**Background**
A firm rents machines to small workshops for a few weeks at a time. It needs a six-axis collaborative robot arm for loading machines and packing. Each arm travels by van, is set up by new hands and gets knocked. The firm repairs its own fleet.

**Goals**
- Carry 3 kg, with its centre up to 100 mm off the tool face.
- Reach 622 mm from the shoulder axis to the last axis, arm stretched.
- Turn every axis at 180°/s, through at least 270°.
- Return to a taught point within 0.05 mm.
- Survive a 150 N push by a hand at the tool face in any pose. The arm may give way.
- Hold its load if the power fails, and let a trapped person be freed without drive power.
- Let worn drive parts and electronics be changed with hand tools, keeping the rest of the arm.

**Constraints**
- 1,000 arms a year.
- At most 17 kg, on a footprint within 150 mm diameter.
- Indoor workshops, IP54, no cable outside the arm.
- The stand is a solid steel plate with four M6 threads, 10 mm deep, and two 6 mm dowels, all on a 110 mm circle. The supply cable must leave sideways.
- The existing control box feeds one 7 mm cable: 48 V at 6.5 A continuous, 24 V at 2.5 A, a second 24 V line at 1.5 A through its safety relay, and CAN. Typical draw is 200 W.
- Tool face to ISO 9409-1-50-4-M6, with an eight-pin M12 socket giving 24 V at 1.5 A.
- ISO 10218-1 applies to arm and box together.
- The maker is a precision machining and assembly shop with a casting supplier. The supplier's metal dies have no side slides, and assembly is by hand at benches.

## Design

**What the stretched arm asks**

I start at the shoulder, because it carries everything. I split the reach into a 280 mm upper arm, a 240 mm forearm and 102 mm from the first wrist axis to the last: 622 mm. The tool face lies 100 mm along the last axis, square to those 102 mm, so with the wrist turned outward it lies 520 + √(102² + 100²) = 663 mm from the shoulder. The payload then asks 3 × 9.81 × 0.663 = 19.5 N m. I expect about 11 kg of arm beyond the shoulder, centred some 0.35 m out, which adds 38 N m. That makes 57 N m, or 60 with the load 100 mm off the face.

A 150 N push at full stretch adds 99 N m. The motors needn't hold 157 N m, as the brief lets the arm yield. So the drives are sized for the load, and gears and structure for the push.

**Six drives in two sizes**

Six sizes of joint would mean six sets of spares for the rental firm. One size is simplest, but the bought units of a large joint weigh 1.32 kg against 0.67 kg for a small one. Large joints at all three wrist axes would add 0.65 × 9.81 × (0.52 + 0.52 + 0.62) = 10.6 N m at the shoulder, and 68 N m is more than the large reducer's average limit of 64. I take two sizes, three of each: 90 mm barrels for base, shoulder and elbow, 80 mm for the wrist.

A planetary gear with 3 arc minutes of backlash would let the tool face move 0.6 mm at full stretch, against the 0.05 mm wanted. I use strain-wave sets with the flexspline held and the rigid ring as output, which gives 101:1. The large motor's 0.95 N m, less 0.06 for seals and bearings, at 75% efficiency gives 0.89 × 101 × 0.75 = 67 N m. The reducer's limit sets the rating at 64, with 105 at peaks. The small motor gives 0.19 × 101 × 0.75 = 14 N m. I rate it at 10, with 28 at peaks; the first wrist axis needs about 6, and about 8 with the load off the face.

The large gear is size 20. One size down would fit easily but can't carry 57 N m. The catalogue flange of size 20 is 90 mm across and would need a shell of about 96 mm, which makes housings, caps and bend bigger and heavier. I have the flange made at 84 mm instead. The reducer's maker must confirm the rating for it.

Each joint is a barrel with a side port. From the output seam to the cap come flange, gear, crossed-roller bearing, end shield, motor, brake, encoders and drive board. The crossed rollers take tilting loads in one bearing. One encoder reads the motor and one the output. The brakes hold 0.9 × 101 = 91 N m and 0.32 × 101 = 32 N m, enough for the loaded arm.

**Wires through the middle**

With no cable outside, everything passes along the joint axes. The rotor shaft has a 16 mm bore. Inside it stands a tube with a 12 mm bore that turns with the output, so the wires never touch a shaft running at 3,000 rpm, and its far end drives the output encoder. Travel of 175° each way shifts a wire 5 mm off the axis by 15 mm over at least 90 mm of length, so loose fine-stranded wires can twist and no slip ring is needed. A window behind each side port leads them to the next board.

In the base, the box's angled plug has a room 86 mm wide under a sealed cover. Its cable leaves through an arch in the rim, held by a rubber grommet.

Processors and tool live on the plain 24 V line, 2.4 A at most. Brakes and gate drivers live only on the relay's line, at 3 × 0.26 + 3 × 0.18 = 1.32 A. When the relay opens, the springs close the brakes whatever the processors do.

**Castings, and what they ask of the shape**

A large housing milled from solid starts as a 2.6 kg block, 90 × 98 × 109 mm, and most of it becomes chips. Its crossing hollows can't leave a die without slides. So housings, base, bend and both arm tubes are sand cast in A356, then machined where they fit. The large housing's drive seats get narrower from the seam inward, so that they are cut from one end: 84 mm for the gear, 83 for the end shield, 68 for the stator, 27 for the rear bearing. The end shield is shrunk in. At 90 °C the seat grows by 83 × 21.5×10⁻⁶ × 70 = 0.12 mm, and the shield drops in by hand.

The caps are flat and draw straight, so they are die cast in A380. The large ones have ribs that take the drive board's heat through a soft pad. Output flanges are turned from 7075 and rotor shafts from 42CrMo4 with hardened seal tracks; most other turned parts are 6061. Reducers, roller bearings, motors, brakes, seals and code rings are bought.

**The one seam that closes from outside**

Clamp rings at every seam would let a closed joint come off quickly. They would also put six rings where knocks and dirt land. I close the seams with axial screws from inside, and build the arm from both ends toward the middle. The last seam, at the elbow end of the upper arm, then has no inside access.

There a collar reaches 36 mm into the tube, whose mouth is slit into eight tongues. Sixteen radial M4 screws clamp them. At 3.3 kN and a friction of 0.13 each screw holds about 430 N. The elbow's peak of 105 N m loads the worst one with 105 / (16 × 0.0405 / 2) = 324 N. Eight screws would see 648 N and slip. In a knock, though, the braked elbow can pass on up to 166 N m before it slips, or 512 N by the same sum. Whether the collar's rim, on which the tube's mouth bears, takes the difference has to be worked out before release; if not, the seam needs more screws. A silicone band covers the heads.

The bend is screwed to the forearm by eight M4 inside it. I set their circle 8 mm off the forearm's axis, toward the bend's open end, so that a torque wrench reaches every head.

**Order of work**

Each motor unit is built and run on the bench, then lowered over its reducer and screwed down from the cap's end. The wires are threaded through the cable tube beforehand, with the output flange; boards and plugs follow. Base, shoulder and upper arm go together upward; tool base, wrist, forearm and elbow go inward. The upper arm's wire set has a spare turn, so its plugs can be passed through while the halves stand 100 mm apart. Then the collar, already on the elbow, slides into the tube; screws, band, the rest of the tool head and caps follow.

In service the cap gives access to the boards. With boards and output encoder off, the motor unit lifts from its reducer, together with all that its side port carries.

**Against the brief**

- Payload and offset: to be tested. The shoulder needs 60 N m and is rated at 64, a thin margin that rests on an estimated arm mass and on the maker's word on the slim flange.
- Reach: met, 622 mm.
- Speed: 180°/s is 3,030 rpm at the motor; to be tested under load. One large joint at full torque and speed takes 6.3 A of the 6.5, so the planner must share power.
- Travel: met, 270° at the shoulder, 300° at the elbow and 350° at the others. Over a wide stand plate the elbow must pass 45° below level on both sides, so the shoulder has to stand over 280 × sin 45° + 45 = 243 mm above the plate. I put it at 250. At 140 the elbow would touch down about 20° below level, which leaves 220°; the 110 mm more of the base's neck, 89 mm across with a 62 mm bore, weigh about 1 kg. Only software limits the travel; there are no end stops, so the limits must be safety-rated. That is missed: one processor reads both encoders of a joint. A second channel, which checks the output's angle and opens the relay, has to be worked out.
- Return within 0.05 mm: to be tested.
- 150 N push: to be tested. With the brakes on, the shoulder slips at an estimated 129 to 166 N m, below the 191 that the reducer bears for a moment.
- Holding at power failure: met by calculation, 91 N m against 60 and 32 against 8.
- Freeing a person: met only with the 24 V lines fed and the processors alive; a button on the head opens the brakes. Missed if a processor is dead: that joint's cap must come off first. Each cap needs a recessed, sealed release button that bypasses the processor. One like the head's, even set flush, would end under 3 mm above the large drive board, so button and board have to be laid out together. The shoulder sinks once its brake opens, so the head's button frees one joint at a time, in short pulses, and the head's second button picks the joint. With the head's button or a cap's, a helper must first bear the arm: 60 / 0.663 = 90 N at the tool face when it is stretched, and more when it is folded.
- Repair: met for boards and brakes, missed for a motor or its front bearing alone. The stator is bonded in and the end shield shrunk in, so a burnt motor or a worn front bearing takes its housing with it. A reducer unscrews once the motor unit is off, but its wave generator sits on the shaft in a press fit that holds 1.6 kN: a hand puller for it has to be worked out. At the base and all three wrist joints, changing a housing also means taking off a neighbour's reducer. Will the firm accept a motor exchanged with its housing? If not, stator and end shield must be clamped in, and cooling tested.
- Mass: about 16 kg by estimate, against 17; the first arm must be weighed.
- Footprint: met, 128 mm, or 131 over the earth screw, against 150.
- IP54: lip seals, gaskets and sealant are in place; to be tested. No cable runs outside: met.
- Stand: met; the M6 bolts reach 6.4 mm into the steel's 10 mm threads, two 6 mm dowel holes lie on the same 110 mm circle, and the cable leaves sideways.
- Supply limits: met by calculation on the relay's line, 1.32 A of 1.5. The plain 24 V line's 2.4 A of 2.5 rests on an estimated 0.4 A for the electronics, to be measured. On 48 V all six drives at full power would take 3 × 6.3 + 3 × 1.2 = 22.5 A, so the 6.5 A isn't shown until the planner's power limit is worked out and tested. Typical 200 W: to be tested.
- Tool face and socket: met, with four M6 on a 50 mm circle, a 31.5 mm recess and a 6 mm dowel hole; the eight-pin M12 socket bears 2 A against 1.5.
- ISO 10218-1: to be assessed with the box.
- 1,000 a year: the processes suit it; hand assembly time is to be tested on the first batch.

**Brakes out of reach and limits unproven**

The model that follows has no release buttons in the caps, no second channel for the limits and no clamped stators. No arm may leave before the first two are worked out and built in, the collar's seam is shown to bear a knock, and the firm has answered on the stators.

design.py (build123d, millimetres) builds the pieces and their assembly, and ends with product, the parts list, where each made piece names the folder of its shop programs. Its other words: bodies: what moves as one, the first standing still; joins: how the copies of a body hold; joints: a tree, each at 0 in the pose drawn; couples: gears, screws, belts and cables; order: each copy with the way it comes from, and how far; show: about six seconds of the product at work; stands: false if it is held, hung or bolted down; mounted: what a wall, door or bench holds; part_of: the larger machine; yearly: how many are made in a year; spec: the ratings, loads, sizes and flows of such a product; drives: what moves each axis; tools: tool points with their payload; harnesses: wires and cables with their ends, holds and runs, cut to length. Part 1 of 3:

FILE: design.py
"""Six-axis collaborative robot arm: payload 3 kg, reach 622 mm."""
import math
from collections import defaultdict
from dataclasses import dataclass

from build123d import *


# ---------------------------------------------------------------- axes
SHOULDER_Z, UPPER_ARM, FOREARM, TOOL_REACH = 250, 280, 240, 100  # the elbow passes 45 degrees below level, 7 above a wide stand plate
AXES = ("base", "shoulder", "elbow", "wrist 1", "wrist 2", "wrist 3")
POSE = (13, -90, 52, -99, -89, 0)
LIMITS = ((-175, 175), (-225, 45), (-150, 150), (-265, 85), (-175, 175), (-175, 175))  # the shoulder's keep the elbow off stand plate and base
RATIO = 101  # 100:1 strain-wave set with the flexspline held and the circular spline as output
BASE_TURN = -45  # where the base's cable arch points

# ---------------------------------------------------------------- fits and holes
PITCH = {2.5: 0.45, 3: 0.5, 4: 0.7, 5: 0.8, 6: 1.0}
CLEAR = {2.5: 2.9, 3: 3.4, 4: 4.5, 5: 5.5, 6: 6.6}
SLIP, PRESS, LEAD_IN, EDGE_BREAK = 0.05, 0.04, 0.5, 0.3
CLOSE = 0.01  # the pilot within the matched set of reducer and roller bearing
PILOT_PLAY = 0.03  # H6/g5, 0.012 to 0.049 at 84: the pilots of reducer and collar
SHRINK = 0.05  # H6/r6, 0.029 to 0.073 at 83: the end shield, which drops in while the housing is at 90 C and 0.12 wider
SEAT_CLOSURE = 0.02  # the end shield's bearing seat is bored so much over size, and closes as the rim is shrunk in
BOND_PLAY = 0.02  # for the high-strength retaining compound that holds the cable tube's bearing in its warm aluminium hub
KEY_PLAY = 0.02  # at the flats and slip seats that clock a hub
TAP_ROOM = 2  # pitches of drilled hole under a tap
DOWEL_D, DOWEL_L, DOWEL_TIGHT, DOWEL_FREE, DOWEL_ROOM, DOWEL_SLOT, DOWEL_ANGLE = 3, 8, 2.98, 3.02, 5.5, 0.6, 90
REAM_STOCK, REAM_ROOM = 0.2, 1
EIGHT = [22.5 + 45 * k for k in range(8)]  # every coupling ring
BETWEEN = [45 * k for k in range(8)]
SIXTEEN = [22.5 * (k + 0.5) for k in range(16)]
TWELVE = [30 * k for k in range(12)]
FOUR = [45 + 90 * k for k in range(4)]
MARK_D, MARK_L, MARK_DEPTH = 3, 3, 1  # zero marks at the seams
CSK_D, CSK_SINK = {3: 6.8, 4: 9.04}, 0.04
CAP_TAP, COVER_TAP, RIM_TAP, TOOL_BOARD_TAP = 7.5, 6, 8, 5.5  # thread depths

# ---------------------------------------------------------------- what all joints share; z runs from the output seam to the cap, the side port points along +x
SEAM, BLEND, PORT_STEP = 0.5, 5, 0.6
CAP_T, CAP_EDGE, CAP_BEAD, CAP_SLOPE, CAP_DISH, CAP_SEAT, CAP_NOTCH = 4, 2, 3.2, 2, 1.5, 2.2, 5.3
CAP_LIP, CAP_FOOT, GASKET_T, GASKET_GAP, CAP_SCREW_L = 1.5, 5, 1, 0.72, 8
BOSS_R, BOSS_BLEND, ROOM = 3, 6.5, 0.5  # ROOM lies between faces that must not touch
PILOT_H, PILOT_DEPTH, PORT_LIP, POCKET_BLEND = 4, 4.5, 1.5, 2.5
WINDOW_W, WINDOW_UP, WINDOW_DOWN = 14, 10, 2
WELL_D, RING_HOLE, RING_TAP, RING_DOWEL_DEPTH = 6, 3.5, 9, 3  # screw wells beside the motor
FLANGE_T, FLANGE_PLAY, SPLINE_Z, GEAR_Z = 5, 0.4, 4, 4.5
LIP_Z, LIP_W, LIP_BEND, TRACK_H = 1.5, 2.5, 0.15, 5  # the seam's lip seal and the hard ring that it runs in
TUBE_D, TUBE_BORE, TUBE_END, BUSH_BORE = 15, 12, 14, 11
SHAFT_D, SHAFT_BORE, NOSE_D, END_D, ROTOR_SEAT, SHAFT_COLLAR = 20, 16, 19, 18, 22, 24.5
JOURNAL_D = SHAFT_D + 0.01  # k5
CAM_PRESS, CAM_HUB_D, CAM_HUB_H = 0.02, 28, 6  # the press carries 15 N m and 1.6 kN, ten times the wave generator's torque and thrust
CAM_FLAT = 9.1  # it keys the wave generator to the shaft within 0.4 degrees
DOG_D, DOG_HOLE, DOG_L, DOG_SCREW_L, DOGS = 2, 2.3, 1, 5, (90, 270)  # two dog points keep it from walking; their holes leave 0.9 degrees each way
RING_PILOT, STEP_LEAD, SHIELD_LEAD = 6, 0.4, 0.6  # the housing guides only the last of the roller bearing's length; the lead-ins of that pilot and of the end shield
BALL_D, BALL_W, BALL_LIP, TUBE_BALL_D = 27, 4, 25, 21  # bearings 6704 and 6702
SPRING_H, SHIM_T = 0.5, 0.5  # the shim, under the brake, is chosen so that the wave generator's thrust flattens the spring within 0.15
DECK_T = BALL_W + SPRING_H + SHIM_T
SEAL_D, SEAL_W, NOSE_SEAL_D, NOSE_SEAL_W = 28, 4, 24, 3  # one seal at each side of the reducer's grease
NOSE_SEAL_Z = SPLINE_Z - NOSE_SEAL_W
SHIELD_T, SHIELD_BOSS, SHIELD_WELL, SHIELD_SINK, SHIELD_TAP = 3.5, 33, 5, 1.7, 5.5
END_TURNS, AIR_GAP = 3, 0.4
BRAKE_H, BRAKE_SEAT, BRAKE_FLAT, DISC_Z, DISC_T, BRAKE_SCREWS = 14, 11.5, 9.4, 3, 3, (0, 120, 240)
HUB_Z, HUB_NECK, TUBE_BALL_Z, CODE_Z, CODE_T = DISC_Z + DISC_T + ROOM, 23.5, 13, 19.5, 1  # above the deck
OUTPUT_HUB_Z, OUTPUT_HUB_D = TUBE_BALL_Z + BALL_W + ROOM, 39
TUBE_FLAT, TUBE_PITCH, NUT_D, NUT_H, NUT_SLOT, CODE_LIP = 6.7, 0.5, 16.3, 2.1, (2, 0.5), 0.8  # the output hub slides onto a flat, and a ring nut clamps it
PULLER_PCD, PULLER_SCREWS = 33, (90, 270)  # two M2.5 threads in each encoder hub
MOTOR_CODE, OUTPUT_CODE = (42, 55), (16.5, 29)  # bore and outside
MOTOR_SHIM, OUTPUT_SHIM, CODE_SHIM_T = (42, 52), (20, 28), 0.2  # DIN 988, under each code ring: picked so that the ring stands 0.30 to 0.37 from its reader
MOTOR_PAIRS, OUTPUT_PAIRS, POLE_W, TRACK_STEP = 64, 32, 1.28, 3.6  # pole pairs, and the iC-MU's pole width and track spacing
PILLAR_PCD, PILLARS, PILLAR_H, SPACER_H = 62, (90, 180, 270), 22, 5
BOARD_D, BOARD_T, BOARD_HOLE, BOARD_SCREW, BOARD_NOTCH = 70, 1.6, 13, 2.7, 5
MOTOR_WAY, BRAKE_WAY, ENCODER_WAY = 162, 293, 247  # where the leads rise
LEAD_SLOT_ANGLE, LEAD_SLOT_W, LEAD_SLOT_L = 156, 10, 18  # through the deck: it passes the stator's finished plug, 11 x 6.5, with its latch
BUS_NOTCH_X, BUS_NOTCH_W, BUS_NOTCH_R = 27.5, 13, 2  # in both boards, over the window: 9.2 or more from the bay's wall, so that the finished bus plug passes
GROMMET_D, GROMMET_LIP = 14.6, 1
POWER_X, POWER_BORE, CAN_X, CAN_BORE = 1.2, 2.9, -2, 1.4  # the two holes of each grommet
WINDOW_SOCKET, TUBE_SOCKET, MOTOR_SOCKET, LEAD_SOCKET_R = (17.5, -19.5), (9, 27.5), (-4.5, 13.25), 19  # on the drive board
SOCKET_PITCH, PEG_OFFSET, PEG_D = 2.5, 9.68, 1.7  # two-row Nano-Fit right-angle headers
WINDOW_CAN_SOCKET, TUBE_CAN_SOCKET = (18, 17), (-0.2, 22.5)
TIE_SPOT, TIE_SPAN, TIE_HOLE = (24, 5.5), 8.5, 3  # a cable tie through the drive board
BRIDGE_SPOT, BRIDGE_PITCH = (-17.25, -0.8), 6.75  # the middle of the three half bridges
PAD_W, PAD_L, PAD_T, PAD_GAP = 18, 14, 2, 1.5  # the soft pad that takes their heat to a large cap, squeezed by a quarter
RIB_W, RIB_L, RIB_DRAFT, RIB_BLEND = 3.6, 13, 3, 0.8  # the cap's ribs, at their tips
DRIVE_Z = PILLAR_H + BOARD_T + SPACER_H


@dataclass(eq=False)
class Size:
    """One of the two joint sizes."""
    name: str
    d: float
    length: float
    port_z: float
    port_x: float
    port_pcd: float
    port_thread: float
    pilot_d: float
    ring_d: float
    ring_pcd: float
    ring_angles: list
    race_d: float
    race_h: float
    spline_d: float
    spline_pcd: float
    spline_h: float
    spline_angles: list
    pitch_d: float
    hat_t: float
    stator_d: float
    stator_h: float
    rotor_d: float
    brake_d: float
    brake_pcd: float
    slot_r: float

    def __post_init__(self):
        self.r, self.port_d = self.d / 2, self.d - PORT_STEP
        self.bay_d, self.boss_pcd, self.cap_pcd = self.d - 6, self.d - 10, self.d - 6
        self.rim = self.length - CAP_T
        self.race_z = SPLINE_Z + self.spline_h
        self.hat_z = self.race_z + self.race_h
        self.race_seat = self.hat_z - 7
        self.shield_z = self.hat_z + self.hat_t
        self.shoulder = self.shield_z + SHIELD_T
        self.stator_z = self.shoulder + ROOM
        self.stator_top = self.stator_z + self.stator_h
        self.wall = self.stator_top + ROOM
        self.deck = self.wall + DECK_T
        self.bay_depth = self.rim - self.deck
        self.well_z = self.shoulder + 4
        self.ball_z = self.shoulder - BALL_W
        self.seal_z = self.ball_z - 1 - SEAL_W
        self.cam_top = GEAR_Z + self.spline_h + CAM_HUB_H
        self.dog_z = self.cam_top - CAM_HUB_H / 2
        self.lip_root, self.track_bore, self.track_d = self.ring_d - 3, self.ring_d + 0.4, self.ring_d + 2
        self.relief_d, self.pilot_z, self.shield_d = self.ring_d + 1, self.hat_z - RING_PILOT, self.ring_d - 1
        self.ring_dowel = sum(self.ring_angles[:2]) / 2
        self.shield_pcd, self.shield_screws = self.ring_d - 11, (self.ring_dowel + 90, self.ring_dowel + 270)
        self.lead_r = self.stator_d / 2 - 2.5
        self.window_x = self.stator_d / 2 + 3
        self.port_tap = 2 * self.port_thread + 0.5
        self.spline_dowel = self.spline_angles[1] / 2
        self.port = Pos(self.port_x, 0, self.port_z) * Rot(0, 90, 0)


LARGE = Size("Large", d=90, length=113, port_z=58, port_x=53,
             port_pcd=73, port_thread=4, pilot_d=65, ring_d=84, ring_pcd=77, ring_angles=TWELVE, race_d=69, race_h=18.5,
             spline_d=65, spline_pcd=59, spline_h=7.5, spline_angles=TWELVE, pitch_d=51, hat_t=3,  # size 20
             stator_d=68, stator_h=25, rotor_d=42, brake_d=56, brake_pcd=50, slot_r=29)
SMALL = Size("Small", d=80, length=104, port_z=54, port_x=48,
             port_pcd=62, port_thread=3, pilot_d=52, ring_d=70, ring_pcd=64, ring_angles=EIGHT, race_d=54, race_h=15,
             spline_d=50, spline_pcd=44, spline_h=6, spline_angles=BETWEEN, pitch_d=36, hat_t=2.5,  # size 14
             stator_d=50, stator_h=18, rotor_d=31, brake_d=40, brake_pcd=35, slot_r=20.5)

# ---------------------------------------------------------------- base; the cable arch points along +x
BASE_D, BASE_H, BASE_RIM, BASE_CONE = 128, SHOULDER_Z - LARGE.port_z, 16, 65
BOLT_PCD, POCKET_Z, POCKET_R, POCKET_FLARE = 110, 22, 8.5, 45
BOLT_L, WASHER_T = 30, 1.6  # four M6 bolts
STAND_Z = BOLT_L - WASHER_T - POCKET_Z  # the mounting face, from which heights count: the bolts reach so far into the user's steel stand
PLUG_ROOM_D, PLUG_ROOM_H, BASE_BORE = 86, 39, 62  # the room under the cover takes the angled plug of the box's cable; the wall above it thins toward the neck, so the foot feeds it, and a riser on the top face feeds the neck
COVER_T, COVER_PCD, COVER_RING, COVER_GROOVE, CORD, GROOVE_W, SOCKET_HOLE = 3, 75, 65, 1.15, 1.5, 2, 12.3
FOOT_DOWEL, FOOT_DOWEL_DEPTH, FOOT_DOWELS = 6, 8, (90, 270)
ARCH_W, ARCH_H, ARCH_X = 11, 13.5, 63.7  # open to the foot; a black grommet fills it out to ARCH_X
CABLE_D, CABLE_SLIT, ARCH_LIP, ARCH_LIP_X = 7, 0.6, 2, 40.2  # the cable is pressed in through the slit, and the stand shuts it
EARTH_ANGLE, EARTH_X, EARTH_Z, EARTH_SPOT, EARTH_TAP = 25, 63.5, 9, 10, 9

# ---------------------------------------------------------------- arms; z runs along each tube from the port that it is screwed to
UPPER_L, BAND_H, BAND_D = UPPER_ARM - 2 * LARGE.port_x, 20, 90
UPPER_BORE, UPPER_SEAT, BAND_SEAT = 81.6, 81, 88
FOOT_T, FOOT_BORE, FOOT_SEAT, SEAT_DEPTH = 5, 59, 80.6, 2  # the screw heads bear on a cut seat
UPPER_FOOT_H = 28  # it brings them within a driver's reach of the tube's mouth
COLLAR_RIM, COLLAR_H, RADIAL_Z, SLIT_W, SLIT_L = 2, 38, 10, 4, 16.5
KEY_Z, KEY_DEPTH = 4.5, 6  # a dowel in the collar and a slot in the tube keep the elbow parallel to the shoulder
BEND_DROP, BEND_RUN, BEND_R = LARGE.port_x, 58, 48
BEND_WALL, BEND_LIP, BEND_NECK, BEND_THROAT = 4.5, 13, 7, 62
# The bend's spigot centres the forearm and bears flat on its root flange, to which eight M4 screws clamp it with 3.3 kN each.
SPIGOT_D, SPIGOT_L, SPIGOT_FLOOR, ROOT_PCD, ROOT_BORE, ROOT_T, ROOT_SEAT, FORE_SEAM = 72, 10, 8, 34, 25, 10, 42, 0.2
ROOT_SHIFT = 8  # screws and cable hole lie off the forearm's axis, toward the bend's open end, through which a torque wrench reaches every head
FORE_L = FOREARM - BEND_RUN - SMALL.port_x
ROOT_Z = FORE_L - SPIGOT_L
FORE_BORE, WRIST_BORE, WRIST_SEAT, ACCESS_D, ROOT_DOWEL = 71, 46, 69, 8.5, 270

# ---------------------------------------------------------------- tool head; z runs from the last seam to the tool face
HEAD_D, HEAD_L, LIGHT_Z, LIGHT_H, PLATE_Z, STEP_Z = 78, TOOL_REACH - SMALL.port_z, 14.5, 3, 34.5, 39.5
RIM_PCD, RIM_SINK, BUTTON_Z, BUTTON_D, BUTTON_X, BUTTONS = 70, 3.2, 26, 14, 37.5, (90, 180)
TOOL_SOCKET = 270
LIGHT_SQUEEZE = 0.6  # the translucent ring also seals the head
HEAD_PILOT, HEAD_BORE, HEAD_FLOOR, HEAD_CLOCK, LIGHT_SLOT, PLATE_PILOT = 75.4, 62, 13, 22.5, 12, 1.5
BODY_DOWEL, PLATE_DOWEL, PLATE_DOWEL_H = 30, 0, 2.5  # angles of the dowels that clock body and plate to the last axis
TOOL_BAY_D, TOOL_BAY_Z, TOOL_WAY, TOOL_BOARD_D, TOOL_BOARD_PCD, TOOL_BOSSES = 61, 8.5, 24, 60, 52, EIGHT[1::2]
HEAD_BUS_SOCKET, HEAD_CAN_SOCKET, PORT_SOCKET, BUTTON_SOCKETS = (12, -17), (-1, -21), (-5, 15.5), ((9, 13), (-15, -6))  # on the tool board
TOOL_NETS = ["TOOL_24V", "GND", "DO0", "DO1", "DI0", "DI1", "AI", "AO"]
FACE_D, FACE_PCD, FACE_RECESS, FACE_DEPTH, FACE_DOWEL, FACE_TAP = 63, 50, 31.5, 6.5, 6, 8  # ISO 9409-1-50-4-M6

UP, DOWN = (Align.CENTER, Align.CENTER, Align.MIN), (Align.CENTER, Align.CENTER, Align.MAX)
FLIP = Rot(0, 180, 0)  # looks at a face from below and keeps +y, where the dowels stand


# ================================================================ features
def on_circle(r, angle, z=0.0):
    return (r * math.cos(math.radians(angle)), r * math.sin(math.radians(angle)), z)


def circle_of(pcd, angles, z=0.0, face=Location()):
    """Places on a bolt circle of a face."""
    return [face * Pos(*on_circle(pcd / 2, a, z)) for a in angles]


def radial(r, angles, z):
    """Places round a barrel, each with its z pointing outward."""
    return [Rot(0, 0, a) * Pos(r, 0, z) * Rot(0, 90, 0) for a in angles]


def chamfered(corners):
    """The points of an outline of (radius, z) or (radius, z, chamfer)."""
    points = []
    for k, (r, z, *chamfer_size) in enumerate(corners):
        for near in (corners[k - 1], corners[(k + 1) % len(corners)]) if chamfer_size else ():
            share = chamfer_size[0] / math.hypot(near[0] - r, near[1] - z)
            points.append((r + (near[0] - r) * share, z + (near[1] - z) * share))
        if not chamfer_size:
            points.append((r, z))
    return points


def half_section(corners):
    with BuildSketch(Plane.XZ) as sketch:
        with BuildLine():
            Polyline(*chamfered(corners), close=True)
        make_face()
    return sketch.sketch


def ring_section(bore, d, z0, z1, edge=0.0):
    corners = [(bore / 2, z0), (d / 2, z0), (d / 2, z1), (bore / 2, z1)]
    return [(*c, edge) for c in corners] if edge else corners


def sink(places, d, depth):
    """Flat-bottomed holes, down from each place."""
    with Locations(*places):
        Cylinder(d / 2, depth, align=DOWN, mode=Mode.SUBTRACT)


def tapped(places, d, depth, pitch=None):
    """Blind threads, with the drilled hole under them."""
    pitch = pitch or PITCH[d]
    sink(places, d, depth)
    sink(places, d - pitch, depth + TAP_ROOM * pitch)


def reamed(places, d, depth):
    sink(places, d, depth)
    sink(places, round(d) - REAM_STOCK, depth + REAM_ROOM)


def break_ends(part):
    """Breaks the edges of a skin's flat ends."""
    chamfer([edge for face in part.faces().filter_by(GeomType.PLANE) for edge in face.edges()], EDGE_BREAK)


def mark_places(face, d, angles):
    return circle_of(d + MARK_D - 2 * MARK_DEPTH, angles, face=face)


def coupling_holes(face, s):
    """Eight threads and a dowel hole, for an output flange or an arm tube."""
    tapped(circle_of(s.port_pcd, EIGHT, face=face), s.port_thread, s.port_tap)
    reamed(circle_of(s.port_pcd, [DOWEL_ANGLE], face=face), DOWEL_TIGHT, DOWEL_L / 2)


def pilot_bore(face, d, depth):
    sink([face], d, depth)
    with Locations(face):
        Cone(d / 2, d / 2 + LEAD_IN, LEAD_IN, align=DOWN, mode=Mode.SUBTRACT)


def bay_arcs(d, boss_pcd, inset=0.0, angles=FOUR):
    """A round pocket with four screw bosses blended into its wall: the end and radius of each arc, anticlockwise; a boss's radius is negative."""
    hub, boss, reach = d / 2 - BOSS_BLEND, boss_pcd / 2, BOSS_R + BOSS_BLEND
    spread, arcs = math.degrees(math.acos((hub ** 2 + boss ** 2 - reach ** 2) / (2 * hub * boss))), []
    for angle in angles:
        centre = Vector(on_circle(boss, angle))
        foot = [Vector(on_circle(d / 2 - inset, angle + side * spread)) for side in (-1, 1)]
        flank = [centre + (Vector(on_circle(hub, angle + side * spread)) - centre) * ((BOSS_R + inset) / reach) for side in (-1, 1)]
        arcs += [(foot[0], d / 2 - inset), (flank[0], BOSS_BLEND - inset), (flank[1], -BOSS_R - inset), (foot[1], BOSS_BLEND - inset)]
    return arcs


def bay_outline(d, boss_pcd, z, inset=0.0, angles=FOUR):
    arcs = bay_arcs(d, boss_pcd, inset, angles)
    with BuildSketch(Plane.XY.offset(z)) as sketch:
        with BuildLine():
            for k, (end, radius) in enumerate(arcs):
                RadiusArc(arcs[k - 1][0], end, -radius)
        make_face()
    return sketch.sketch


# ================================================================ base
def base_section():
    s = LARGE
    return [(PLUG_ROOM_D / 2, 0, LEAD_IN), (BASE_D / 2, 0, 1), (BASE_D / 2, BASE_RIM), (s.port_d / 2, BASE_CONE), (s.port_d / 2, BASE_H, 0.3),
            (s.pilot_d / 2, BASE_H, LEAD_IN), (s.pilot_d / 2, BASE_H - PILOT_DEPTH), (BASE_BORE / 2, BASE_H - PILOT_DEPTH),
            (BASE_BORE / 2, PLUG_ROOM_H), (PLUG_ROOM_D / 2, PLUG_ROOM_H)]


def pocket_outline():
    """A flared pocket round the bolt on +x."""
    apex, side = BOLT_PCD / 2 - POCKET_R / math.sin(math.radians(POCKET_FLARE)), on_circle(40, POCKET_FLARE)
    with BuildSketch() as sketch:
        Polygon((apex, 0), (apex + side[0], -side[1]), (apex + side[0], side[1]), align=None)
        fillet(sketch.vertices().sort_by(Axis.X)[0], POCKET_R)
    return sketch.sketch


def arch_outline(plane, more=0.0):
    """It stands on the plane's x axis."""
    with BuildSketch(plane) as sketch:
        SlotOverall(2 * (ARCH_H + more), ARCH_W + 2 * more, rotation=90)
        split(bisect_by=Plane.ZX)
    return sketch.sketch


def make_base():
    pocket = pocket_outline()
    with BuildPart() as part:
        revolve(half_section(base_section()), Axis.Z)
        with BuildSketch(Plane.XY.offset(POCKET_Z)):
            with PolarLocations(0, len(FOUR), FOUR[0]):
                add(pocket)
        extrude(amount=BASE_H, mode=Mode.SUBTRACT)
        sink(circle_of(BOLT_PCD, FOUR, POCKET_Z), CLEAR[6], POCKET_Z)
        coupling_holes(Pos(0, 0, BASE_H), LARGE)
        reamed(circle_of(BOLT_PCD, FOOT_DOWELS, face=FLIP), FOOT_DOWEL, FOOT_DOWEL_DEPTH)
        tapped(circle_of(COVER_PCD, FOUR, -PLUG_ROOM_H, FLIP), 3, COVER_TAP)
        groove = ring_section(COVER_RING + CORD - GROOVE_W, COVER_RING + CORD + GROOVE_W, PLUG_ROOM_H, PLUG_ROOM_H + COVER_GROOVE)
        revolve(half_section(groove), Axis.Z, mode=Mode.SUBTRACT)
        extrude(arch_outline(Plane.YZ), BASE_D / 2, mode=Mode.SUBTRACT)
        sink(radial(BASE_D / 2, [EARTH_ANGLE], EARTH_Z), EARTH_SPOT, BASE_D / 2 - EARTH_X)
        tapped(radial(EARTH_X, [EARTH_ANGLE], EARTH_Z), 4, EARTH_TAP)
    return part.part


def make_base_cover():
    """It seals the arm and carries the socket."""
    with BuildPart() as part:
        Cylinder(PLUG_ROOM_D / 2 - 0.25, COVER_T, align=UP)
        Hole(SOCKET_HOLE / 2)
        with Locations(*circle_of(COVER_PCD, FOUR, face=FLIP)):
            CounterSinkHole(CLEAR[3] / 2, CSK_D[3] / 2, counter_sink_angle=90)
    return part.part


def cable_way():
    with BuildSketch() as sketch:
        with Locations((0, ARCH_H - ARCH_W / 2)):
            Circle(CABLE_D / 2)
            Rectangle(CABLE_SLIT, ARCH_H - ARCH_W / 2, align=(Align.CENTER, Align.MAX))
    return sketch.sketch


def make_arch_grommet():
    """z runs outward from its lip, which lies behind the base's wall and takes the cable's pull."""
    with BuildPart() as part:
        extrude(arch_outline(Plane.XY, ARCH_LIP), ARCH_LIP)
        extrude(arch_outline(Plane.XY), ARCH_X - ARCH_LIP_X)
        extrude(cable_way(), ARCH_X - ARCH_LIP_X, mode=Mode.SUBTRACT)
    return part.part


# ================================================================ joint housings and caps
def housing_skin(s):
    """Barrel and side port, blended."""
    with BuildPart() as part:
        with Locations((0, 0, SEAM)):
            Cylinder(s.r, s.rim - SEAM, align=UP, rotation=(0, 0, 180))
        with Locations(s.port):
            Cylinder(s.port_d / 2, s.port_x, align=DOWN)
        fillet(part.edges().filter_by(GeomType.BSPLINE), BLEND)
    return part.part


def housing_bores(s):
    """Seal track's seat, a relief, reducer pilot, end shield's seat, stator seat and rear bearing seat: each narrower than the last, all cut from the seam's end."""
    ledge, step = s.stator_d / 2 - 1.5, SEAM + TRACK_H
    return [(0, SEAM), (s.track_d / 2 + LEAD_IN, SEAM), (s.track_d / 2, SEAM + LEAD_IN), (s.track_d / 2, step), (s.relief_d / 2, step), (s.relief_d / 2, s.pilot_z),
            (s.ring_d / 2, s.pilot_z, STEP_LEAD), (s.ring_d / 2, s.shield_z), (s.shield_d / 2, s.shield_z), (s.shield_d / 2, s.shoulder),
            (s.stator_d / 2, s.shoulder, LEAD_IN), (s.stator_d / 2, s.stator_top), (ledge, s.stator_top), (ledge, s.wall), (BALL_D / 2, s.wall, LEAD_IN), (BALL_D / 2, s.deck), (0, s.deck)]


def port_pocket(s, beyond=0.0):
    """The cored hollow of the side port; its floor is the barrel."""
    with BuildPart() as part:
        with Locations(s.port * Pos(0, 0, beyond)):
            Cylinder(s.pilot_d / 2 - PORT_LIP, s.port_x + beyond - 10, align=DOWN)
        Cylinder(s.r, s.length, align=UP, rotation=(0, 0, 180), mode=Mode.SUBTRACT)
        fillet(part.edges().filter_by(GeomType.BSPLINE), POCKET_BLEND)
    return part.part


def port_marks(s):
    return (90, 270) if s is LARGE else (90, 180, 270)


def shield_screw_places(s, z):
    return [place * FLIP for place in circle_of(s.shield_pcd, s.shield_screws, z)]


def lead_slot(s):
    return Rot(0, 0, LEAD_SLOT_ANGLE) * Pos(s.slot_r, 0, s.deck)


def housing(s):
    skin, pocket = housing_skin(s), port_pocket(s)
    with BuildPart() as part:
        add(skin)
        break_ends(part)
        add(pocket, mode=Mode.SUBTRACT)
        revolve(half_section(housing_bores(s)), Axis.Z, mode=Mode.SUBTRACT)
        extrude(bay_outline(s.bay_d, s.boss_pcd, s.deck), s.bay_depth, mode=Mode.SUBTRACT)
        pilot_bore(s.port, s.pilot_d, PILOT_DEPTH)
        coupling_holes(s.port, s)
        with BuildSketch(Plane.YZ.offset(s.window_x)):  # cable window from the port into the bay
            low, high = s.port_z - WINDOW_DOWN, s.deck + WINDOW_UP
            with Locations((0, (low + high) / 2)):
                SlotCenterToCenter(high - low, WINDOW_W, rotation=90)
        extrude(amount=s.port_x - s.window_x, mode=Mode.SUBTRACT)
        sink(circle_of(s.ring_pcd, s.ring_angles, s.deck), WELL_D, s.deck - s.well_z)
        sink(circle_of(s.ring_pcd, s.ring_angles, s.well_z), RING_HOLE, s.well_z - s.shoulder)
        tapped(shield_screw_places(s, s.shoulder), 2.5, SHIELD_TAP)
        with BuildSketch(Plane(lead_slot(s))):
            SlotOverall(LEAD_SLOT_L, LEAD_SLOT_W, rotation=90)
        extrude(amount=s.stator_top - s.deck, mode=Mode.SUBTRACT)
        sink(circle_of(s.brake_pcd, BRAKE_SCREWS, s.deck), 2.5, DECK_T)
        if PILLAR_PCD < s.stator_d:
            sink(circle_of(PILLAR_PCD, PILLARS, s.deck), 2.5, DECK_T)
        else:
            tapped(circle_of(PILLAR_PCD, PILLARS, s.deck), 2.5, CAP_TAP)
        tapped(circle_of(s.cap_pcd, FOUR, s.rim), 2.5, CAP_TAP)
        sink(mark_places(s.port, s.port_d, port_marks(s)) + mark_places(Pos(0, 0, SEAM) * FLIP, s.d, [0]), MARK_D, MARK_L)
    return part.part


def cap_blank(s):
    """The cap before its notches: a thin round bead, a sunk middle, and a lip that centres it between the bosses."""
    lip, draft, dish = s.boss_pcd / 2 - BOSS_R - 0.2, 0.15, CAP_T - CAP_DISH
    with BuildPart() as part:
        revolve(half_section([(0, 0), (lip - 2, 0), (lip - 2 + draft, -CAP_LIP), (lip - 2 * draft, -CAP_LIP), (lip, GASKET_GAP), (s.r, GASKET_GAP), (s.r - draft, CAP_T),
                              (s.r - CAP_BEAD, CAP_T), (s.r - CAP_BEAD - CAP_SLOPE, dish), (0, dish)]), Axis.Z)
        fillet(part.edges().filter_by(GeomType.CIRCLE).filter_by_position(Axis.Z, dish - 0.1, CAP_T + 0.1), CAP_EDGE)
        fillet(part.edges().filter_by(GeomType.CIRCLE).filter_by_position(Axis.Z, GASKET_GAP - 0.1, GASKET_GAP + 0.1).sort_by(SortBy.RADIUS)[0], 0.5)
    return part.part


def screw_notches(s, z):
    """A notch round each cap screw, open to the edge."""
    with BuildSketch(Plane.XY.offset(z)) as sketch:
        with PolarLocations((s.cap_pcd + CAP_NOTCH) / 2, len(FOUR), FOUR[0]):
            SlotCenterToCenter(CAP_NOTCH, CAP_NOTCH)
    return sketch.sketch


def cap(s):
    """The screws lie in notches of the bead. A foot under each bears on the housing and sets the gasket's squeeze."""
    blank = cap_blank(s)
    with BuildPart() as part:
        add(blank)
        extrude(screw_notches(s, CAP_SEAT), CAP_T, taper=-RIB_DRAFT, mode=Mode.SUBTRACT)
        with Locations(*circle_of(s.cap_pcd, FOUR)):
            Cone(CAP_FOOT / 2 - 0.05, CAP_FOOT / 2, GASKET_GAP, align=UP)
            Cone(CLEAR[2.5] / 2 + 0.15, CLEAR[2.5] / 2, CAP_SEAT, align=UP, mode=Mode.SUBTRACT)
    return part.part


def make_large_cap():
    """Three ribs reach down to the pad on the drive board. The heat leaves by the cap's face, and by the housing's four bosses, on which its feet bear bare.
    The ribs clear the board's sockets in one of its four positions only."""
    plain, tip = cap(LARGE), DRIVE_Z + BOARD_T + PAD_GAP - LARGE.bay_depth
    with BuildPart() as part:
        add(plain)
        with BuildSketch(Plane.XY.offset(tip)):
            with Locations(BRIDGE_SPOT), GridLocations(BRIDGE_PITCH, 0, 3, 1):
                RectangleRounded(RIB_W, RIB_L, 1)
        extrude(amount=-tip, taper=-RIB_DRAFT)
        fillet([edge for edge in part.edges().filter_by_position(Axis.Z, -0.01, 0.01) if not edge.is_closed], RIB_BLEND)
    return part.part


def gasket(s):
    """Closed-cell NBR sponge, soft enough for the thin cap to squeeze it all round. It crosses the bosses inside the screws, which so stay out of the sealed room."""
    with BuildPart() as part:
        Cylinder(s.r, GASKET_T, align=UP)
        extrude(bay_outline(s.bay_d, s.boss_pcd, 0), GASKET_T, mode=Mode.SUBTRACT)
        extrude(screw_notches(s, 0), GASKET_T, mode=Mode.SUBTRACT)
    return part.part


# ================================================================ turned parts of a joint
def flange_section(s):
    rim, pilot, root, recess = (s.ring_d - FLANGE_PLAY) / 2, (s.pilot_d - SLIP) / 2, s.lip_root / 2, (s.spline_d + PILOT_PLAY) / 2
    return [(TUBE_END / 2, -PILOT_H), (pilot, -PILOT_H, LEAD_IN), (pilot, 0), (rim, 0, 0.3), (rim, LIP_Z), (root, LIP_Z), (root, LIP_Z + LIP_W), (rim, LIP_Z + LIP_W),
            (rim, FLANGE_T, 0.3), (recess, FLANGE_T, 0.3), (recess, SPLINE_Z), (NOSE_SEAL_D / 2, SPLINE_Z, 0.3), (NOSE_SEAL_D / 2, NOSE_SEAL_Z), (TUBE_END / 2, NOSE_SEAL_Z, 0.2)]


def track_section(s):
    return [(s.track_bore / 2, SEAM, 0.4), ((s.track_d - SLIP) / 2, SEAM), ((s.track_d - SLIP) / 2, SEAM + TRACK_H, 0.2), (s.track_bore / 2, SEAM + TRACK_H)]


def output_flange(s):
    with BuildPart() as part:
        revolve(half_section(flange_section(s)), Axis.Z)
        sink(circle_of(s.port_pcd, EIGHT, FLANGE_T), CLEAR[s.port_thread], FLANGE_T)
        sink(circle_of(s.port_pcd, [DOWEL_ANGLE], FLANGE_T), DOWEL_FREE, FLANGE_T)
        sink(circle_of(s.spline_pcd, s.spline_angles, SPLINE_Z), 3, SPLINE_Z + PILOT_H)
        reamed(circle_of(s.spline_pcd, [s.spline_dowel], SPLINE_Z), DOWEL_TIGHT, DOWEL_L / 2)
    return part.part


def cable_tube_section(s):
    """Pressed into the flange; at its far end the bearing's seat, and the output encoder hub's seat with the thread for its nut."""
    end, r, seat, hub_z, top = (TUBE_END + PRESS) / 2, (TUBE_D - KEY_PLAY) / 2, (TUBE_END - KEY_PLAY) / 2, s.deck + OUTPUT_HUB_Z, s.deck + CODE_Z + NUT_H
    return [(TUBE_BORE / 2, -PILOT_H, 0.3), (end, -PILOT_H, 0.3), (end, NOSE_SEAL_Z), (r, NOSE_SEAL_Z), (r, hub_z), (seat, hub_z), (seat, top, 0.3), (TUBE_BORE / 2, top, 0.3)]


def flat(x, low, high):
    """A flat on the +x side of a shaft."""
    with Locations((x, 0, low)):
        Box(2, SHAFT_D, high - low, align=(Align.MIN, Align.CENTER, Align.MIN), mode=Mode.SUBTRACT)


def flatted_bore(d, x):
    with BuildSketch() as sketch:
        Circle(d / 2)
        with Locations((x, 0)):
            Rectangle(2, d, align=(Align.MIN, Align.CENTER), mode=Mode.SUBTRACT)
    return sketch.sketch


def cable_tube(s):
    with BuildPart() as part:
        revolve(half_section(cable_tube_section(s)), Axis.Z)
        flat(TUBE_FLAT - KEY_PLAY, s.deck + OUTPUT_HUB_Z, s.deck + PILLAR_H)
    return part.part


def shaft_seats(s):
    """Diameter and ends of what is ground: for nose seal, wave generator, seal and front bearing, rotor, rear bearing and brake disc, and encoder hub."""
    step = s.deck + HUB_Z
    return [(END_D, NOSE_SEAL_Z + ROOM, GEAR_Z), (NOSE_D + CAM_PRESS, GEAR_Z, s.cam_top), (JOURNAL_D, s.cam_top, s.ball_z + BALL_W),
            (ROTOR_SEAT - SLIP, s.stator_z + END_TURNS, s.wall), (JOURNAL_D, s.wall, step), (END_D + PRESS, step, s.deck + TUBE_BALL_Z - ROOM)]


def shaft_section(s, stock=0.0):
    (track, tip, _), (nose, _, _), (journal, _, front), (seat, rotor_z, _), (_, _, step), (tail, _, top) = [(d / 2 + stock, low, high) for d, low, high in shaft_seats(s)]
    edge, slight = 0.3 + stock, 0.1 + stock
    return [(SHAFT_BORE / 2, tip, 0.3), (track, tip, edge), (track, GEAR_Z), (nose, GEAR_Z, slight), (nose, s.cam_top), (journal, s.cam_top, slight), (journal, front),
            (ROTOR_SEAT / 2, front), (ROTOR_SEAT / 2, front + 1), (SHAFT_COLLAR / 2, front + 1), (SHAFT_COLLAR / 2, rotor_z), (seat, rotor_z), (seat, s.wall, edge), (journal, s.wall),
            (journal, step, edge), (tail, step), (tail, top, edge), (SHAFT_BORE / 2, top, 0.3)]


def brake_flat(s):
    """Where the flat for the brake disc starts: clear of the disc, so that the shaft's float leaves it free."""
    return s.deck + DISC_Z - ROOM


def dog_places(s):
    return radial(SHAFT_D / 2, DOGS, s.dog_z)


def rotor_shaft(s):
    with BuildPart() as part:
        revolve(half_section(shaft_section(s)), Axis.Z)
        flat(BRAKE_FLAT, brake_flat(s), s.deck + BRAKE_H)
        flat(CAM_FLAT, 0, s.cam_top)
        sink(dog_places(s), DOG_HOLE, SHAFT_D - SHAFT_BORE)
    return part.part


def shield_section(s):
    """Its rim is shrunk into a seat of its own, and passes the reducer's pilot freely."""
    rim, seat = (s.shield_d + SHRINK) / 2, (BALL_D + SEAT_CLOSURE) / 2
    return [(SEAL_D / 2, s.seal_z, LEAD_IN), (SHIELD_BOSS / 2, s.seal_z, LEAD_IN), (SHIELD_BOSS / 2, s.shield_z), (rim, s.shield_z, 0.15), (rim, s.shoulder, SHIELD_LEAD),
            (seat, s.shoulder, 0.3), (seat, s.ball_z), (BALL_LIP / 2, s.ball_z), (BALL_LIP / 2, s.seal_z + SEAL_W), (SEAL_D / 2, s.seal_z + SEAL_W)]


def end_shield(s):
    with BuildPart() as part:
        revolve(half_section(shield_section(s)), Axis.Z)
        sink(circle_of(s.ring_pcd, [*s.ring_angles, s.ring_dowel], s.shoulder), CLEAR[3], SHIELD_T)
        sink(shield_screw_places(s, s.shield_z), CLEAR[2.5], SHIELD_T)
        sink(shield_screw_places(s, s.shield_z), SHIELD_WELL, SHIELD_SINK)
    return part.part


def sleeve_section():
    return ring_section(ROTOR_SEAT, 26, 0, END_TURNS, 0.3)


def motor_hub_section():
    """Its neck is pressed onto the shaft's shoulder, inside the brake, and carries the cable tube's bearing."""
    lip, rim, cup, web = (MOTOR_CODE[0] - SLIP) / 2, MOTOR_CODE[1] / 2, OUTPUT_HUB_D / 2 + ROOM, BRAKE_H + ROOM
    seat, ledge, floor = (TUBE_BALL_D + BOND_PLAY) / 2, TUBE_BALL_D / 2 - 0.8, TUBE_BALL_Z + BALL_W
    return [(END_D / 2, HUB_Z, 0.3), (HUB_NECK / 2, HUB_Z, 0.3), (HUB_NECK / 2, web), (cup, web), (rim, floor), (rim, CODE_Z), (lip, CODE_Z), (lip, CODE_Z + CODE_LIP), (cup, CODE_Z + CODE_LIP),
            (cup, floor), (seat, floor, 0.3), (seat, TUBE_BALL_Z), (ledge, TUBE_BALL_Z), (ledge, TUBE_BALL_Z - ROOM), (END_D / 2, TUBE_BALL_Z - ROOM)]


def output_hub_section(bore):
    """A disc with a recess for the code ring."""
    lip, rim, top = (OUTPUT_CODE[1] + SLIP) / 2, OUTPUT_HUB_D / 2, CODE_Z + CODE_LIP
    return [(bore / 2, OUTPUT_HUB_Z), (rim, OUTPUT_HUB_Z, 0.3), (rim, top), (lip, top, 0.15), (lip, CODE_Z), (bore / 2, CODE_Z)]


def encoder_hub(section):
    with BuildPart() as part:
        revolve(half_section(section), Axis.Z)
        sink(circle_of(PULLER_PCD, PULLER_SCREWS, CODE_Z + CODE_LIP), 2.5, CODE_Z)
    return part.part


def make_output_encoder_hub():
    blank = encoder_hub(output_hub_section(TUBE_BORE))
    with BuildPart() as part:
        add(blank)
        extrude(flatted_bore(TUBE_END, TUBE_FLAT), PILLAR_H, mode=Mode.SUBTRACT)
    return part.part


def nut_section(bore=TUBE_END):
    return [(bore / 2, 0), (NUT_D / 2, 0, 0.15), (NUT_D / 2, NUT_H), (bore / 2, NUT_H)]


def make_hub_nut():
    """A ring nut, slotted across its face for a tubular two-peg driver."""
    with BuildPart() as part:
        revolve(half_section(nut_section()), Axis.Z)
        with Locations((0, 0, NUT_H)):
            Box(2 * NUT_D, *NUT_SLOT, align=DOWN, mode=Mode.SUBTRACT)
    return part.part


def turned(section):
    with BuildPart() as part:
        revolve(half_section(section), Axis.Z)
    return part.part


def make_large_housing(): return housing(LARGE)
def make_small_housing(): return housing(SMALL)
def make_small_cap(): return cap(SMALL)
def make_large_gasket(): return gasket(LARGE)
def make_small_gasket(): return gasket(SMALL)
def make_large_output_flange(): return output_flange(LARGE)
def make_small_output_flange(): return output_flange(SMALL)
def make_large_seal_track(): return turned(track_section(LARGE))
def make_small_seal_track(): return turned(track_section(SMALL))
def make_large_cable_tube(): return cable_tube(LARGE)
def make_small_cable_tube(): return cable_tube(SMALL)
def make_large_rotor_shaft(): return rotor_shaft(LARGE)
def make_small_rotor_shaft(): return rotor_shaft(SMALL)
def make_large_end_shield(): return end_shield(LARGE)
def make_small_end_shield(): return end_shield(SMALL)
def make_rotor_sleeve(): return turned(sleeve_section())
def make_motor_encoder_hub(): return encoder_hub(motor_hub_section())


# ================================================================ boards
def joint_board():
    """Round, with notches for the cap bosses and for the leads."""
    with BuildPart() as part:
        Cylinder(BOARD_D / 2, BOARD_T, align=UP)
        Hole(BOARD_HOLE / 2)
        sink(circle_of(BOARD_D, [*FOUR, MOTOR_WAY, BRAKE_WAY, ENCODER_WAY], BOARD_T), 2 * BOARD_NOTCH, BOARD_T)
        with BuildSketch():
            with Locations((BUS_NOTCH_X, 0)):
                RectangleRounded(BOARD_D, BUS_NOTCH_W, BUS_NOTCH_R, align=(Align.MIN, Align.CENTER))
        extrude(amount=BOARD_T, mode=Mode.SUBTRACT)
        sink(circle_of(PILLAR_PCD, PILLARS, BOARD_T), BOARD_SCREW, BOARD_T)
    return part.part


def make_encoder_board(): return joint_board()


def peg_holes(spot, facing, columns):
    with Locations(Location(spot, facing) * Pos(PEG_OFFSET, 0)), GridLocations(0, SOCKET_PITCH * (columns - 1), 1, 2):
        Hole(PEG_D / 2)


def make_drive_board():
    blank = joint_board()
    with BuildPart() as part:
        add(blank)
        with Locations(TIE_SPOT), GridLocations(0, TIE_SPAN, 1, 2):
            Hole(TIE_HOLE / 2)
        for socket in ((WINDOW_SOCKET, 90, 3), (TUBE_SOCKET, -90, 3), (MOTOR_SOCKET, 180, 4)):
            peg_holes(*socket)
    return part.part


def make_tool_board():
    with BuildPart() as part:
        Cylinder(TOOL_BOARD_D / 2, BOARD_T, align=UP)
        Hole(BOARD_HOLE / 2)
        sink(circle_of(TOOL_BOARD_PCD, TOOL_BOSSES, BOARD_T), BOARD_SCREW, BOARD_T)
        peg_holes(HEAD_BUS_SOCKET, 90, 2)
    return part.part


# ================================================================ upper arm
def tube_foot(s, bore, seat_d, eye, height):
    """The flange inside a tube's end, with its pilot for a port: from the tube's bore round to its outside."""
    pilot = (s.pilot_d - SLIP) / 2
    return [(bore / 2, height + SEAT_DEPTH + 1), (seat_d / 2, height + SEAT_DEPTH), (seat_d / 2, height), (eye / 2, height), (eye / 2, -PILOT_H, LEAD_IN),
            (pilot, -PILOT_H, LEAD_IN), (pilot, 0), (s.port_d / 2, 0, EDGE_BREAK)]


def upper_tube_section():
    r, seat, top, band, deep = LARGE.port_d / 2, UPPER_SEAT / 2, UPPER_L - COLLAR_RIM, UPPER_L - BAND_H, UPPER_L - COLLAR_H - 1
    return [*tube_foot(LARGE, UPPER_BORE, FOOT_SEAT, FOOT_BORE, UPPER_FOOT_H), (r, band), (BAND_SEAT / 2, band), (BAND_SEAT / 2, top, EDGE_BREAK), (seat, top, LEAD_IN),
            (seat, deep), (UPPER_BORE / 2, deep - 1)]


def make_upper_arm_tube():
    with BuildPart() as part:
        revolve(half_section(upper_tube_section()), Axis.Z)
        sink(circle_of(LARGE.port_pcd, EIGHT, UPPER_FOOT_H), CLEAR[4], UPPER_FOOT_H)
        reamed(circle_of(LARGE.port_pcd, [DOWEL_ANGLE], face=FLIP), DOWEL_FREE, DOWEL_ROOM)
        with Locations(*radial(BAND_SEAT / 2, SIXTEEN, UPPER_L - RADIAL_Z)):
            CounterSinkHole(CLEAR[4] / 2, CSK_D[4] / 2, 5, counter_sink_angle=90)
        with BuildSketch(Plane.XY.offset(UPPER_L - COLLAR_RIM)):
            with PolarLocations(UPPER_SEAT / 2, len(EIGHT), EIGHT[0]):
                Rectangle(10, SLIT_W)
        extrude(amount=-SLIT_L, mode=Mode.SUBTRACT)
        with BuildSketch(Plane.YZ):
            with Locations((0, UPPER_L)):
                SlotCenterToCenter(2 * (KEY_Z + ROOM), DOWEL_FREE, rotation=90)
        extrude(amount=LARGE.r, mode=Mode.SUBTRACT)
    return part.part


def collar_section():
    body, pilot = (UPPER_SEAT - PILOT_PLAY) / 2, (LARGE.pilot_d - SLIP) / 2
    return [(FOOT_BORE / 2, -PILOT_H, LEAD_IN), (pilot, -PILOT_H, LEAD_IN), (pilot, 0), (BAND_SEAT / 2, 0, 0.3), (BAND_SEAT / 2, COLLAR_RIM), (body, COLLAR_RIM),
            (body, COLLAR_H, LEAD_IN), (FOOT_BORE / 2, COLLAR_H, LEAD_IN)]


def make_elbow_collar():
    with BuildPart() as part:
        revolve(half_section(collar_section()), Axis.Z)
        sink(circle_of(LARGE.port_pcd, EIGHT, COLLAR_H), CLEAR[4], COLLAR_H)
        reamed(circle_of(LARGE.port_pcd, [DOWEL_ANGLE], face=FLIP), DOWEL_FREE, FOOT_T)
        sink(radial(UPPER_SEAT / 2, SIXTEEN, RADIAL_Z), 4, (UPPER_SEAT - FOOT_BORE) / 2 + ROOM)
        reamed(radial(UPPER_SEAT / 2, [0], KEY_Z), DOWEL_TIGHT, KEY_DEPTH)
    return part.part


def make_band(): return turned(ring_section(BAND_SEAT - 0.8, BAND_D, 0, BAND_H, 0.3))


# ================================================================ bend and forearm
BEND_END = Pos(BEND_RUN, 0, -BEND_DROP) * Rot(0, 90, 0)
SPIGOT_END = BEND_END * Pos(0, 0, SPIGOT_L)
SPIGOT_EYE, ROOT_EYE = SPIGOT_END * Pos(-ROOT_SHIFT, 0, 0), Pos(ROOT_SHIFT, 0, ROOT_Z)  # the middle of the screws' circle, on the bend and on the forearm

def bend_skin(wall=0.0):
    """A quarter turn that narrows from the elbow's diameter to the forearm's."""
    lead, run, steps = BEND_DROP - BEND_R, BEND_RUN - BEND_R, 12
    with BuildPart() as part:
        for turn in (math.pi / 2 * k / steps for k in range(steps + 1)):
            centre = (BEND_R * (1 - math.cos(turn)), 0, -lead - BEND_R * math.sin(turn))
            d = LARGE.port_d + (SMALL.port_d - LARGE.port_d) * math.sin(turn) ** 2
            with BuildSketch(Plane(centre, x_dir=(math.cos(turn), 0, math.sin(turn)), z_dir=(math.sin(turn), 0, -math.cos(turn)))):
                Circle(d / 2 - wall)
        loft()
        for face, length in zip(part.faces().filter_by(GeomType.PLANE).sort_by(Axis.X), (lead, run)):
            extrude(face, length)
    return part.part


def bend_room():
    """The cored hollow between the lip at the elbow and the neck at the forearm."""
    room = bend_skin(BEND_WALL)
    with BuildPart() as part:
        add(room)
        split(bisect_by=Plane.XY.offset(-BEND_LIP), keep=Keep.BOTTOM)
        split(bisect_by=Plane.YZ.offset(BEND_RUN - BEND_NECK), keep=Keep.BOTTOM)
        fillet([edge for face in part.faces().filter_by(GeomType.PLANE) for edge in face.edges()], POCKET_BLEND)
    return part.part


def make_elbow_bend():
    skin, room, r = bend_skin(), bend_room(), (SPIGOT_D - SLIP) / 2
    spigot = turned([(0, 0), (r, 0), (r, SPIGOT_L, LEAD_IN), (0, SPIGOT_L)])
    with BuildPart() as part:
        add(skin)
        break_ends(part)
        add(room, mode=Mode.SUBTRACT)
        sink([Location()], LARGE.pilot_d - 2 * PORT_LIP, BEND_LIP + 1)
        pilot_bore(Location(), LARGE.pilot_d, PILOT_DEPTH)
        coupling_holes(Location(), LARGE)
        with Locations(BEND_END):
            add(spigot)
        sink([SPIGOT_END * Pos(0, 0, -SPIGOT_FLOOR - SEAT_DEPTH)], BEND_THROAT, SPIGOT_L + BEND_NECK - SPIGOT_FLOOR)
        sink([SPIGOT_EYE * Pos(0, 0, -SPIGOT_FLOOR)], ROOT_SEAT, SEAT_DEPTH)
        pilot_bore(SPIGOT_EYE, ROOT_BORE, SPIGOT_FLOOR)
        sink(circle_of(ROOT_PCD, BETWEEN, face=SPIGOT_EYE), CLEAR[4], SPIGOT_FLOOR)
        reamed(circle_of(SMALL.port_pcd, [ROOT_DOWEL], face=SPIGOT_END), DOWEL_FREE, FOOT_T)
    return part.part


def fore_tube_section():
    seat, end, under = SPIGOT_D / 2, FORE_L - FORE_SEAM, ROOT_Z - ROOT_T
    return [*tube_foot(SMALL, FORE_BORE, WRIST_SEAT, WRIST_BORE, FOOT_T), (SMALL.port_d / 2, end, EDGE_BREAK), (seat, end, LEAD_IN), (seat, ROOT_Z),
            (0, ROOT_Z), (0, under), (FORE_BORE / 2, under, POCKET_BLEND)]


def make_forearm_tube():
    """One casting with a flange inside each end. The wrist's screws are set and driven through eight holes in the root flange."""
    with BuildPart() as part:
        revolve(half_section(fore_tube_section()), Axis.Z)
        sink(circle_of(SMALL.port_pcd, EIGHT, FOOT_T), CLEAR[3], FOOT_T)
        sink(circle_of(SMALL.port_pcd, [DOWEL_ANGLE], FOOT_T), DOWEL_FREE, FOOT_T)
        pilot_bore(ROOT_EYE, ROOT_BORE, ROOT_T)
        sink(circle_of(SMALL.port_pcd, EIGHT, ROOT_Z), ACCESS_D, ROOT_T + POCKET_BLEND)
        sink(circle_of(ROOT_PCD, BETWEEN, face=ROOT_EYE), 4, ROOT_T)
        reamed(circle_of(SMALL.port_pcd, [ROOT_DOWEL], ROOT_Z), DOWEL_TIGHT, DOWEL_L / 2)
    return part.part


# ================================================================ tool head
HEAD_SEAT = Rot(180, 0, 0) * Rot(0, 0, HEAD_CLOCK)
UNDER_BODY, UNDER_PLATE = (Pos(*on_circle(RIM_PCD / 2, angle, z)) * FLIP for angle, z in ((BODY_DOWEL, HEAD_FLOOR), (PLATE_DOWEL, PLATE_Z)))


def tool_base_section():
    pilot = SMALL.pilot_d / 2
    return [(pilot, 0, LEAD_IN), (HEAD_D / 2, 0, 0.3), (HEAD_D / 2, LIGHT_Z), (HEAD_PILOT / 2, LIGHT_Z, 0.3), (HEAD_PILOT / 2, HEAD_FLOOR),
            (TOOL_WAY / 2, HEAD_FLOOR), (TOOL_WAY / 2, PILOT_DEPTH, LEAD_IN), (pilot, PILOT_DEPTH)]


def make_tool_base():
    with BuildPart() as part:
        revolve(half_section(tool_base_section()), Axis.Z)
        extrude(bay_outline(TOOL_BAY_D, TOOL_BOARD_PCD, TOOL_BAY_Z, angles=TOOL_BOSSES), HEAD_FLOOR - TOOL_BAY_Z, mode=Mode.SUBTRACT)
        coupling_holes(HEAD_SEAT, SMALL)
        tapped(circle_of(RIM_PCD, EIGHT, HEAD_FLOOR), 3, RIM_TAP)
        tapped(circle_of(TOOL_BOARD_PCD, TOOL_BOSSES, HEAD_FLOOR), 2.5, TOOL_BOARD_TAP)
        reamed(circle_of(RIM_PCD, [BODY_DOWEL], HEAD_FLOOR), DOWEL_TIGHT, DOWEL_L / 2)
    return part.part


def make_light_ring(): return turned(ring_section(HEAD_PILOT - 0.2, HEAD_D - 0.2, 0, LIGHT_H + LIGHT_SQUEEZE))


def tool_body_section():
    pilot = (HEAD_PILOT - SLIP) / 2
    return [(HEAD_BORE / 2, HEAD_FLOOR), (pilot, HEAD_FLOOR, 0.3), (pilot, LIGHT_Z + LIGHT_H), (HEAD_D / 2, LIGHT_Z + LIGHT_H), (HEAD_D / 2, PLATE_Z), (HEAD_BORE / 2, PLATE_Z, 0.3)]


def make_tool_body():
    with BuildPart() as part:
        revolve(half_section(tool_body_section()), Axis.Z)
        with BuildSketch(Plane.XY.offset(HEAD_FLOOR)):  # windows from the lamps to the light ring
            with PolarLocations(RIM_PCD / 2, len(BETWEEN)):
                Rectangle(12, LIGHT_SLOT)
        extrude(amount=LIGHT_Z + LIGHT_H - HEAD_FLOOR, mode=Mode.SUBTRACT)
        sink(circle_of(RIM_PCD, EIGHT, PLATE_Z), CLEAR[3], PLATE_Z - HEAD_FLOOR)
        reamed([UNDER_BODY], DOWEL_FREE, DOWEL_L / 2 + ROOM)
        reamed([UNDER_PLATE * FLIP], DOWEL_TIGHT, DOWEL_L - PLATE_DOWEL_H)
        sink(radial(HEAD_D / 2, [*BUTTONS, TOOL_SOCKET], BUTTON_Z), BUTTON_D, HEAD_D / 2 - BUTTON_X)
        sink(radial(BUTTON_X, [*BUTTONS, TOOL_SOCKET], BUTTON_Z), 12, 10)
    return part.part


def tool_plate_section():
    back, pilot = PLATE_Z - PLATE_PILOT, (HEAD_BORE - SLIP) / 2
    return [(0, back), (pilot, back, 0.3), (pilot, PLATE_Z), (HEAD_D / 2, PLATE_Z), (HEAD_D / 2, STEP_Z, 0.5), (FACE_D / 2, STEP_Z), (FACE_D / 2, HEAD_L, 0.5), (0, HEAD_L)]


def make_tool_plate():
    with BuildPart() as part:
        revolve(half_section(tool_plate_section()), Axis.Z)
        pilot_bore(Pos(0, 0, HEAD_L), FACE_RECESS, FACE_DEPTH)
        tapped(circle_of(FACE_PCD, FOUR, HEAD_L), 6, FACE_TAP)
        reamed(circle_of(FACE_PCD, [0], HEAD_L), FACE_DOWEL, FACE_DEPTH)
        sink(circle_of(RIM_PCD, EIGHT, STEP_Z), WELL_D, RIM_SINK)
        sink(circle_of(RIM_PCD, EIGHT, STEP_Z), CLEAR[3], STEP_Z - PLATE_Z)
        reamed([UNDER_PLATE], DOWEL_FREE, PLATE_DOWEL_H + ROOM)
    return part.part


# ================================================================ bought units
def circular_spline(s):
    with BuildPart() as part:
        revolve(half_section(ring_section(s.pitch_d + 0.2, s.spline_d, SPLINE_Z, s.race_z, 0.3)), Axis.Z)
        sink(circle_of(s.spline_pcd, s.spline_angles, s.race_z), CLEAR[3], s.spline_h)
        with BuildSketch(Plane.XY.offset(SPLINE_Z)):  # its rim centres it; the dowel only clocks it, in a radial slot
            with PolarLocations(s.spline_pcd / 2, 1, s.spline_dowel):
                SlotCenterToCenter(DOWEL_SLOT, DOWEL_FREE)
        extrude(amount=s.spline_h, mode=Mode.SUBTRACT)
    return part.part


def flexspline(s):
    r, brim, rim, skin = s.pitch_d / 2, s.race_d / 2 + 0.5, (s.ring_d - PILOT_PLAY) / 2, 0.5
    with BuildPart() as part:
        revolve(half_section([(r - skin, GEAR_Z), (r, GEAR_Z), (r, s.hat_z + 1), (brim, s.hat_z + 1), (brim, s.hat_z), (rim, s.hat_z), (rim, s.shield_z, 0.3),
                              (brim, s.shield_z), (brim, s.hat_z + 1 + skin), (r - skin, s.hat_z + 1 + skin)]), Axis.Z)
        sink(circle_of(s.ring_pcd, s.ring_angles, s.shield_z), CLEAR[3], s.hat_t)
        sink(circle_of(s.ring_pcd, [s.ring_dowel], s.shield_z), DOWEL_D + 2 * SLIP, s.hat_t)
    return part.part


def wave_generator(s):
    r, top = s.pitch_d / 2 - 0.55, GEAR_Z + s.spline_h
    with BuildPart() as part:
        revolve(half_section([(0, GEAR_Z), (r, GEAR_Z, LEAD_IN), (r, top, 0.3), (CAM_HUB_D / 2, top), (CAM_HUB_D / 2, s.cam_top), (0, s.cam_top)]), Axis.Z)
        extrude(flatted_bore(NOSE_D, CAM_FLAT + KEY_PLAY), s.cam_top, mode=Mode.SUBTRACT)
        chamfer(part.faces().sort_by(Axis.Z)[-1].inner_wires()[0].edges(), 0.15)
        sink(radial(CAM_HUB_D / 2, DOGS, s.dog_z), 3, 6)
    return part.part


def raceway(s, gap):
    """The vee between the rings of a crossed-roller bearing."""
    r, middle = s.race_d / 2 + gap, s.race_z + s.race_h / 3
    return [(r, middle - 2), (r + 2, middle), (r, middle + 2)]
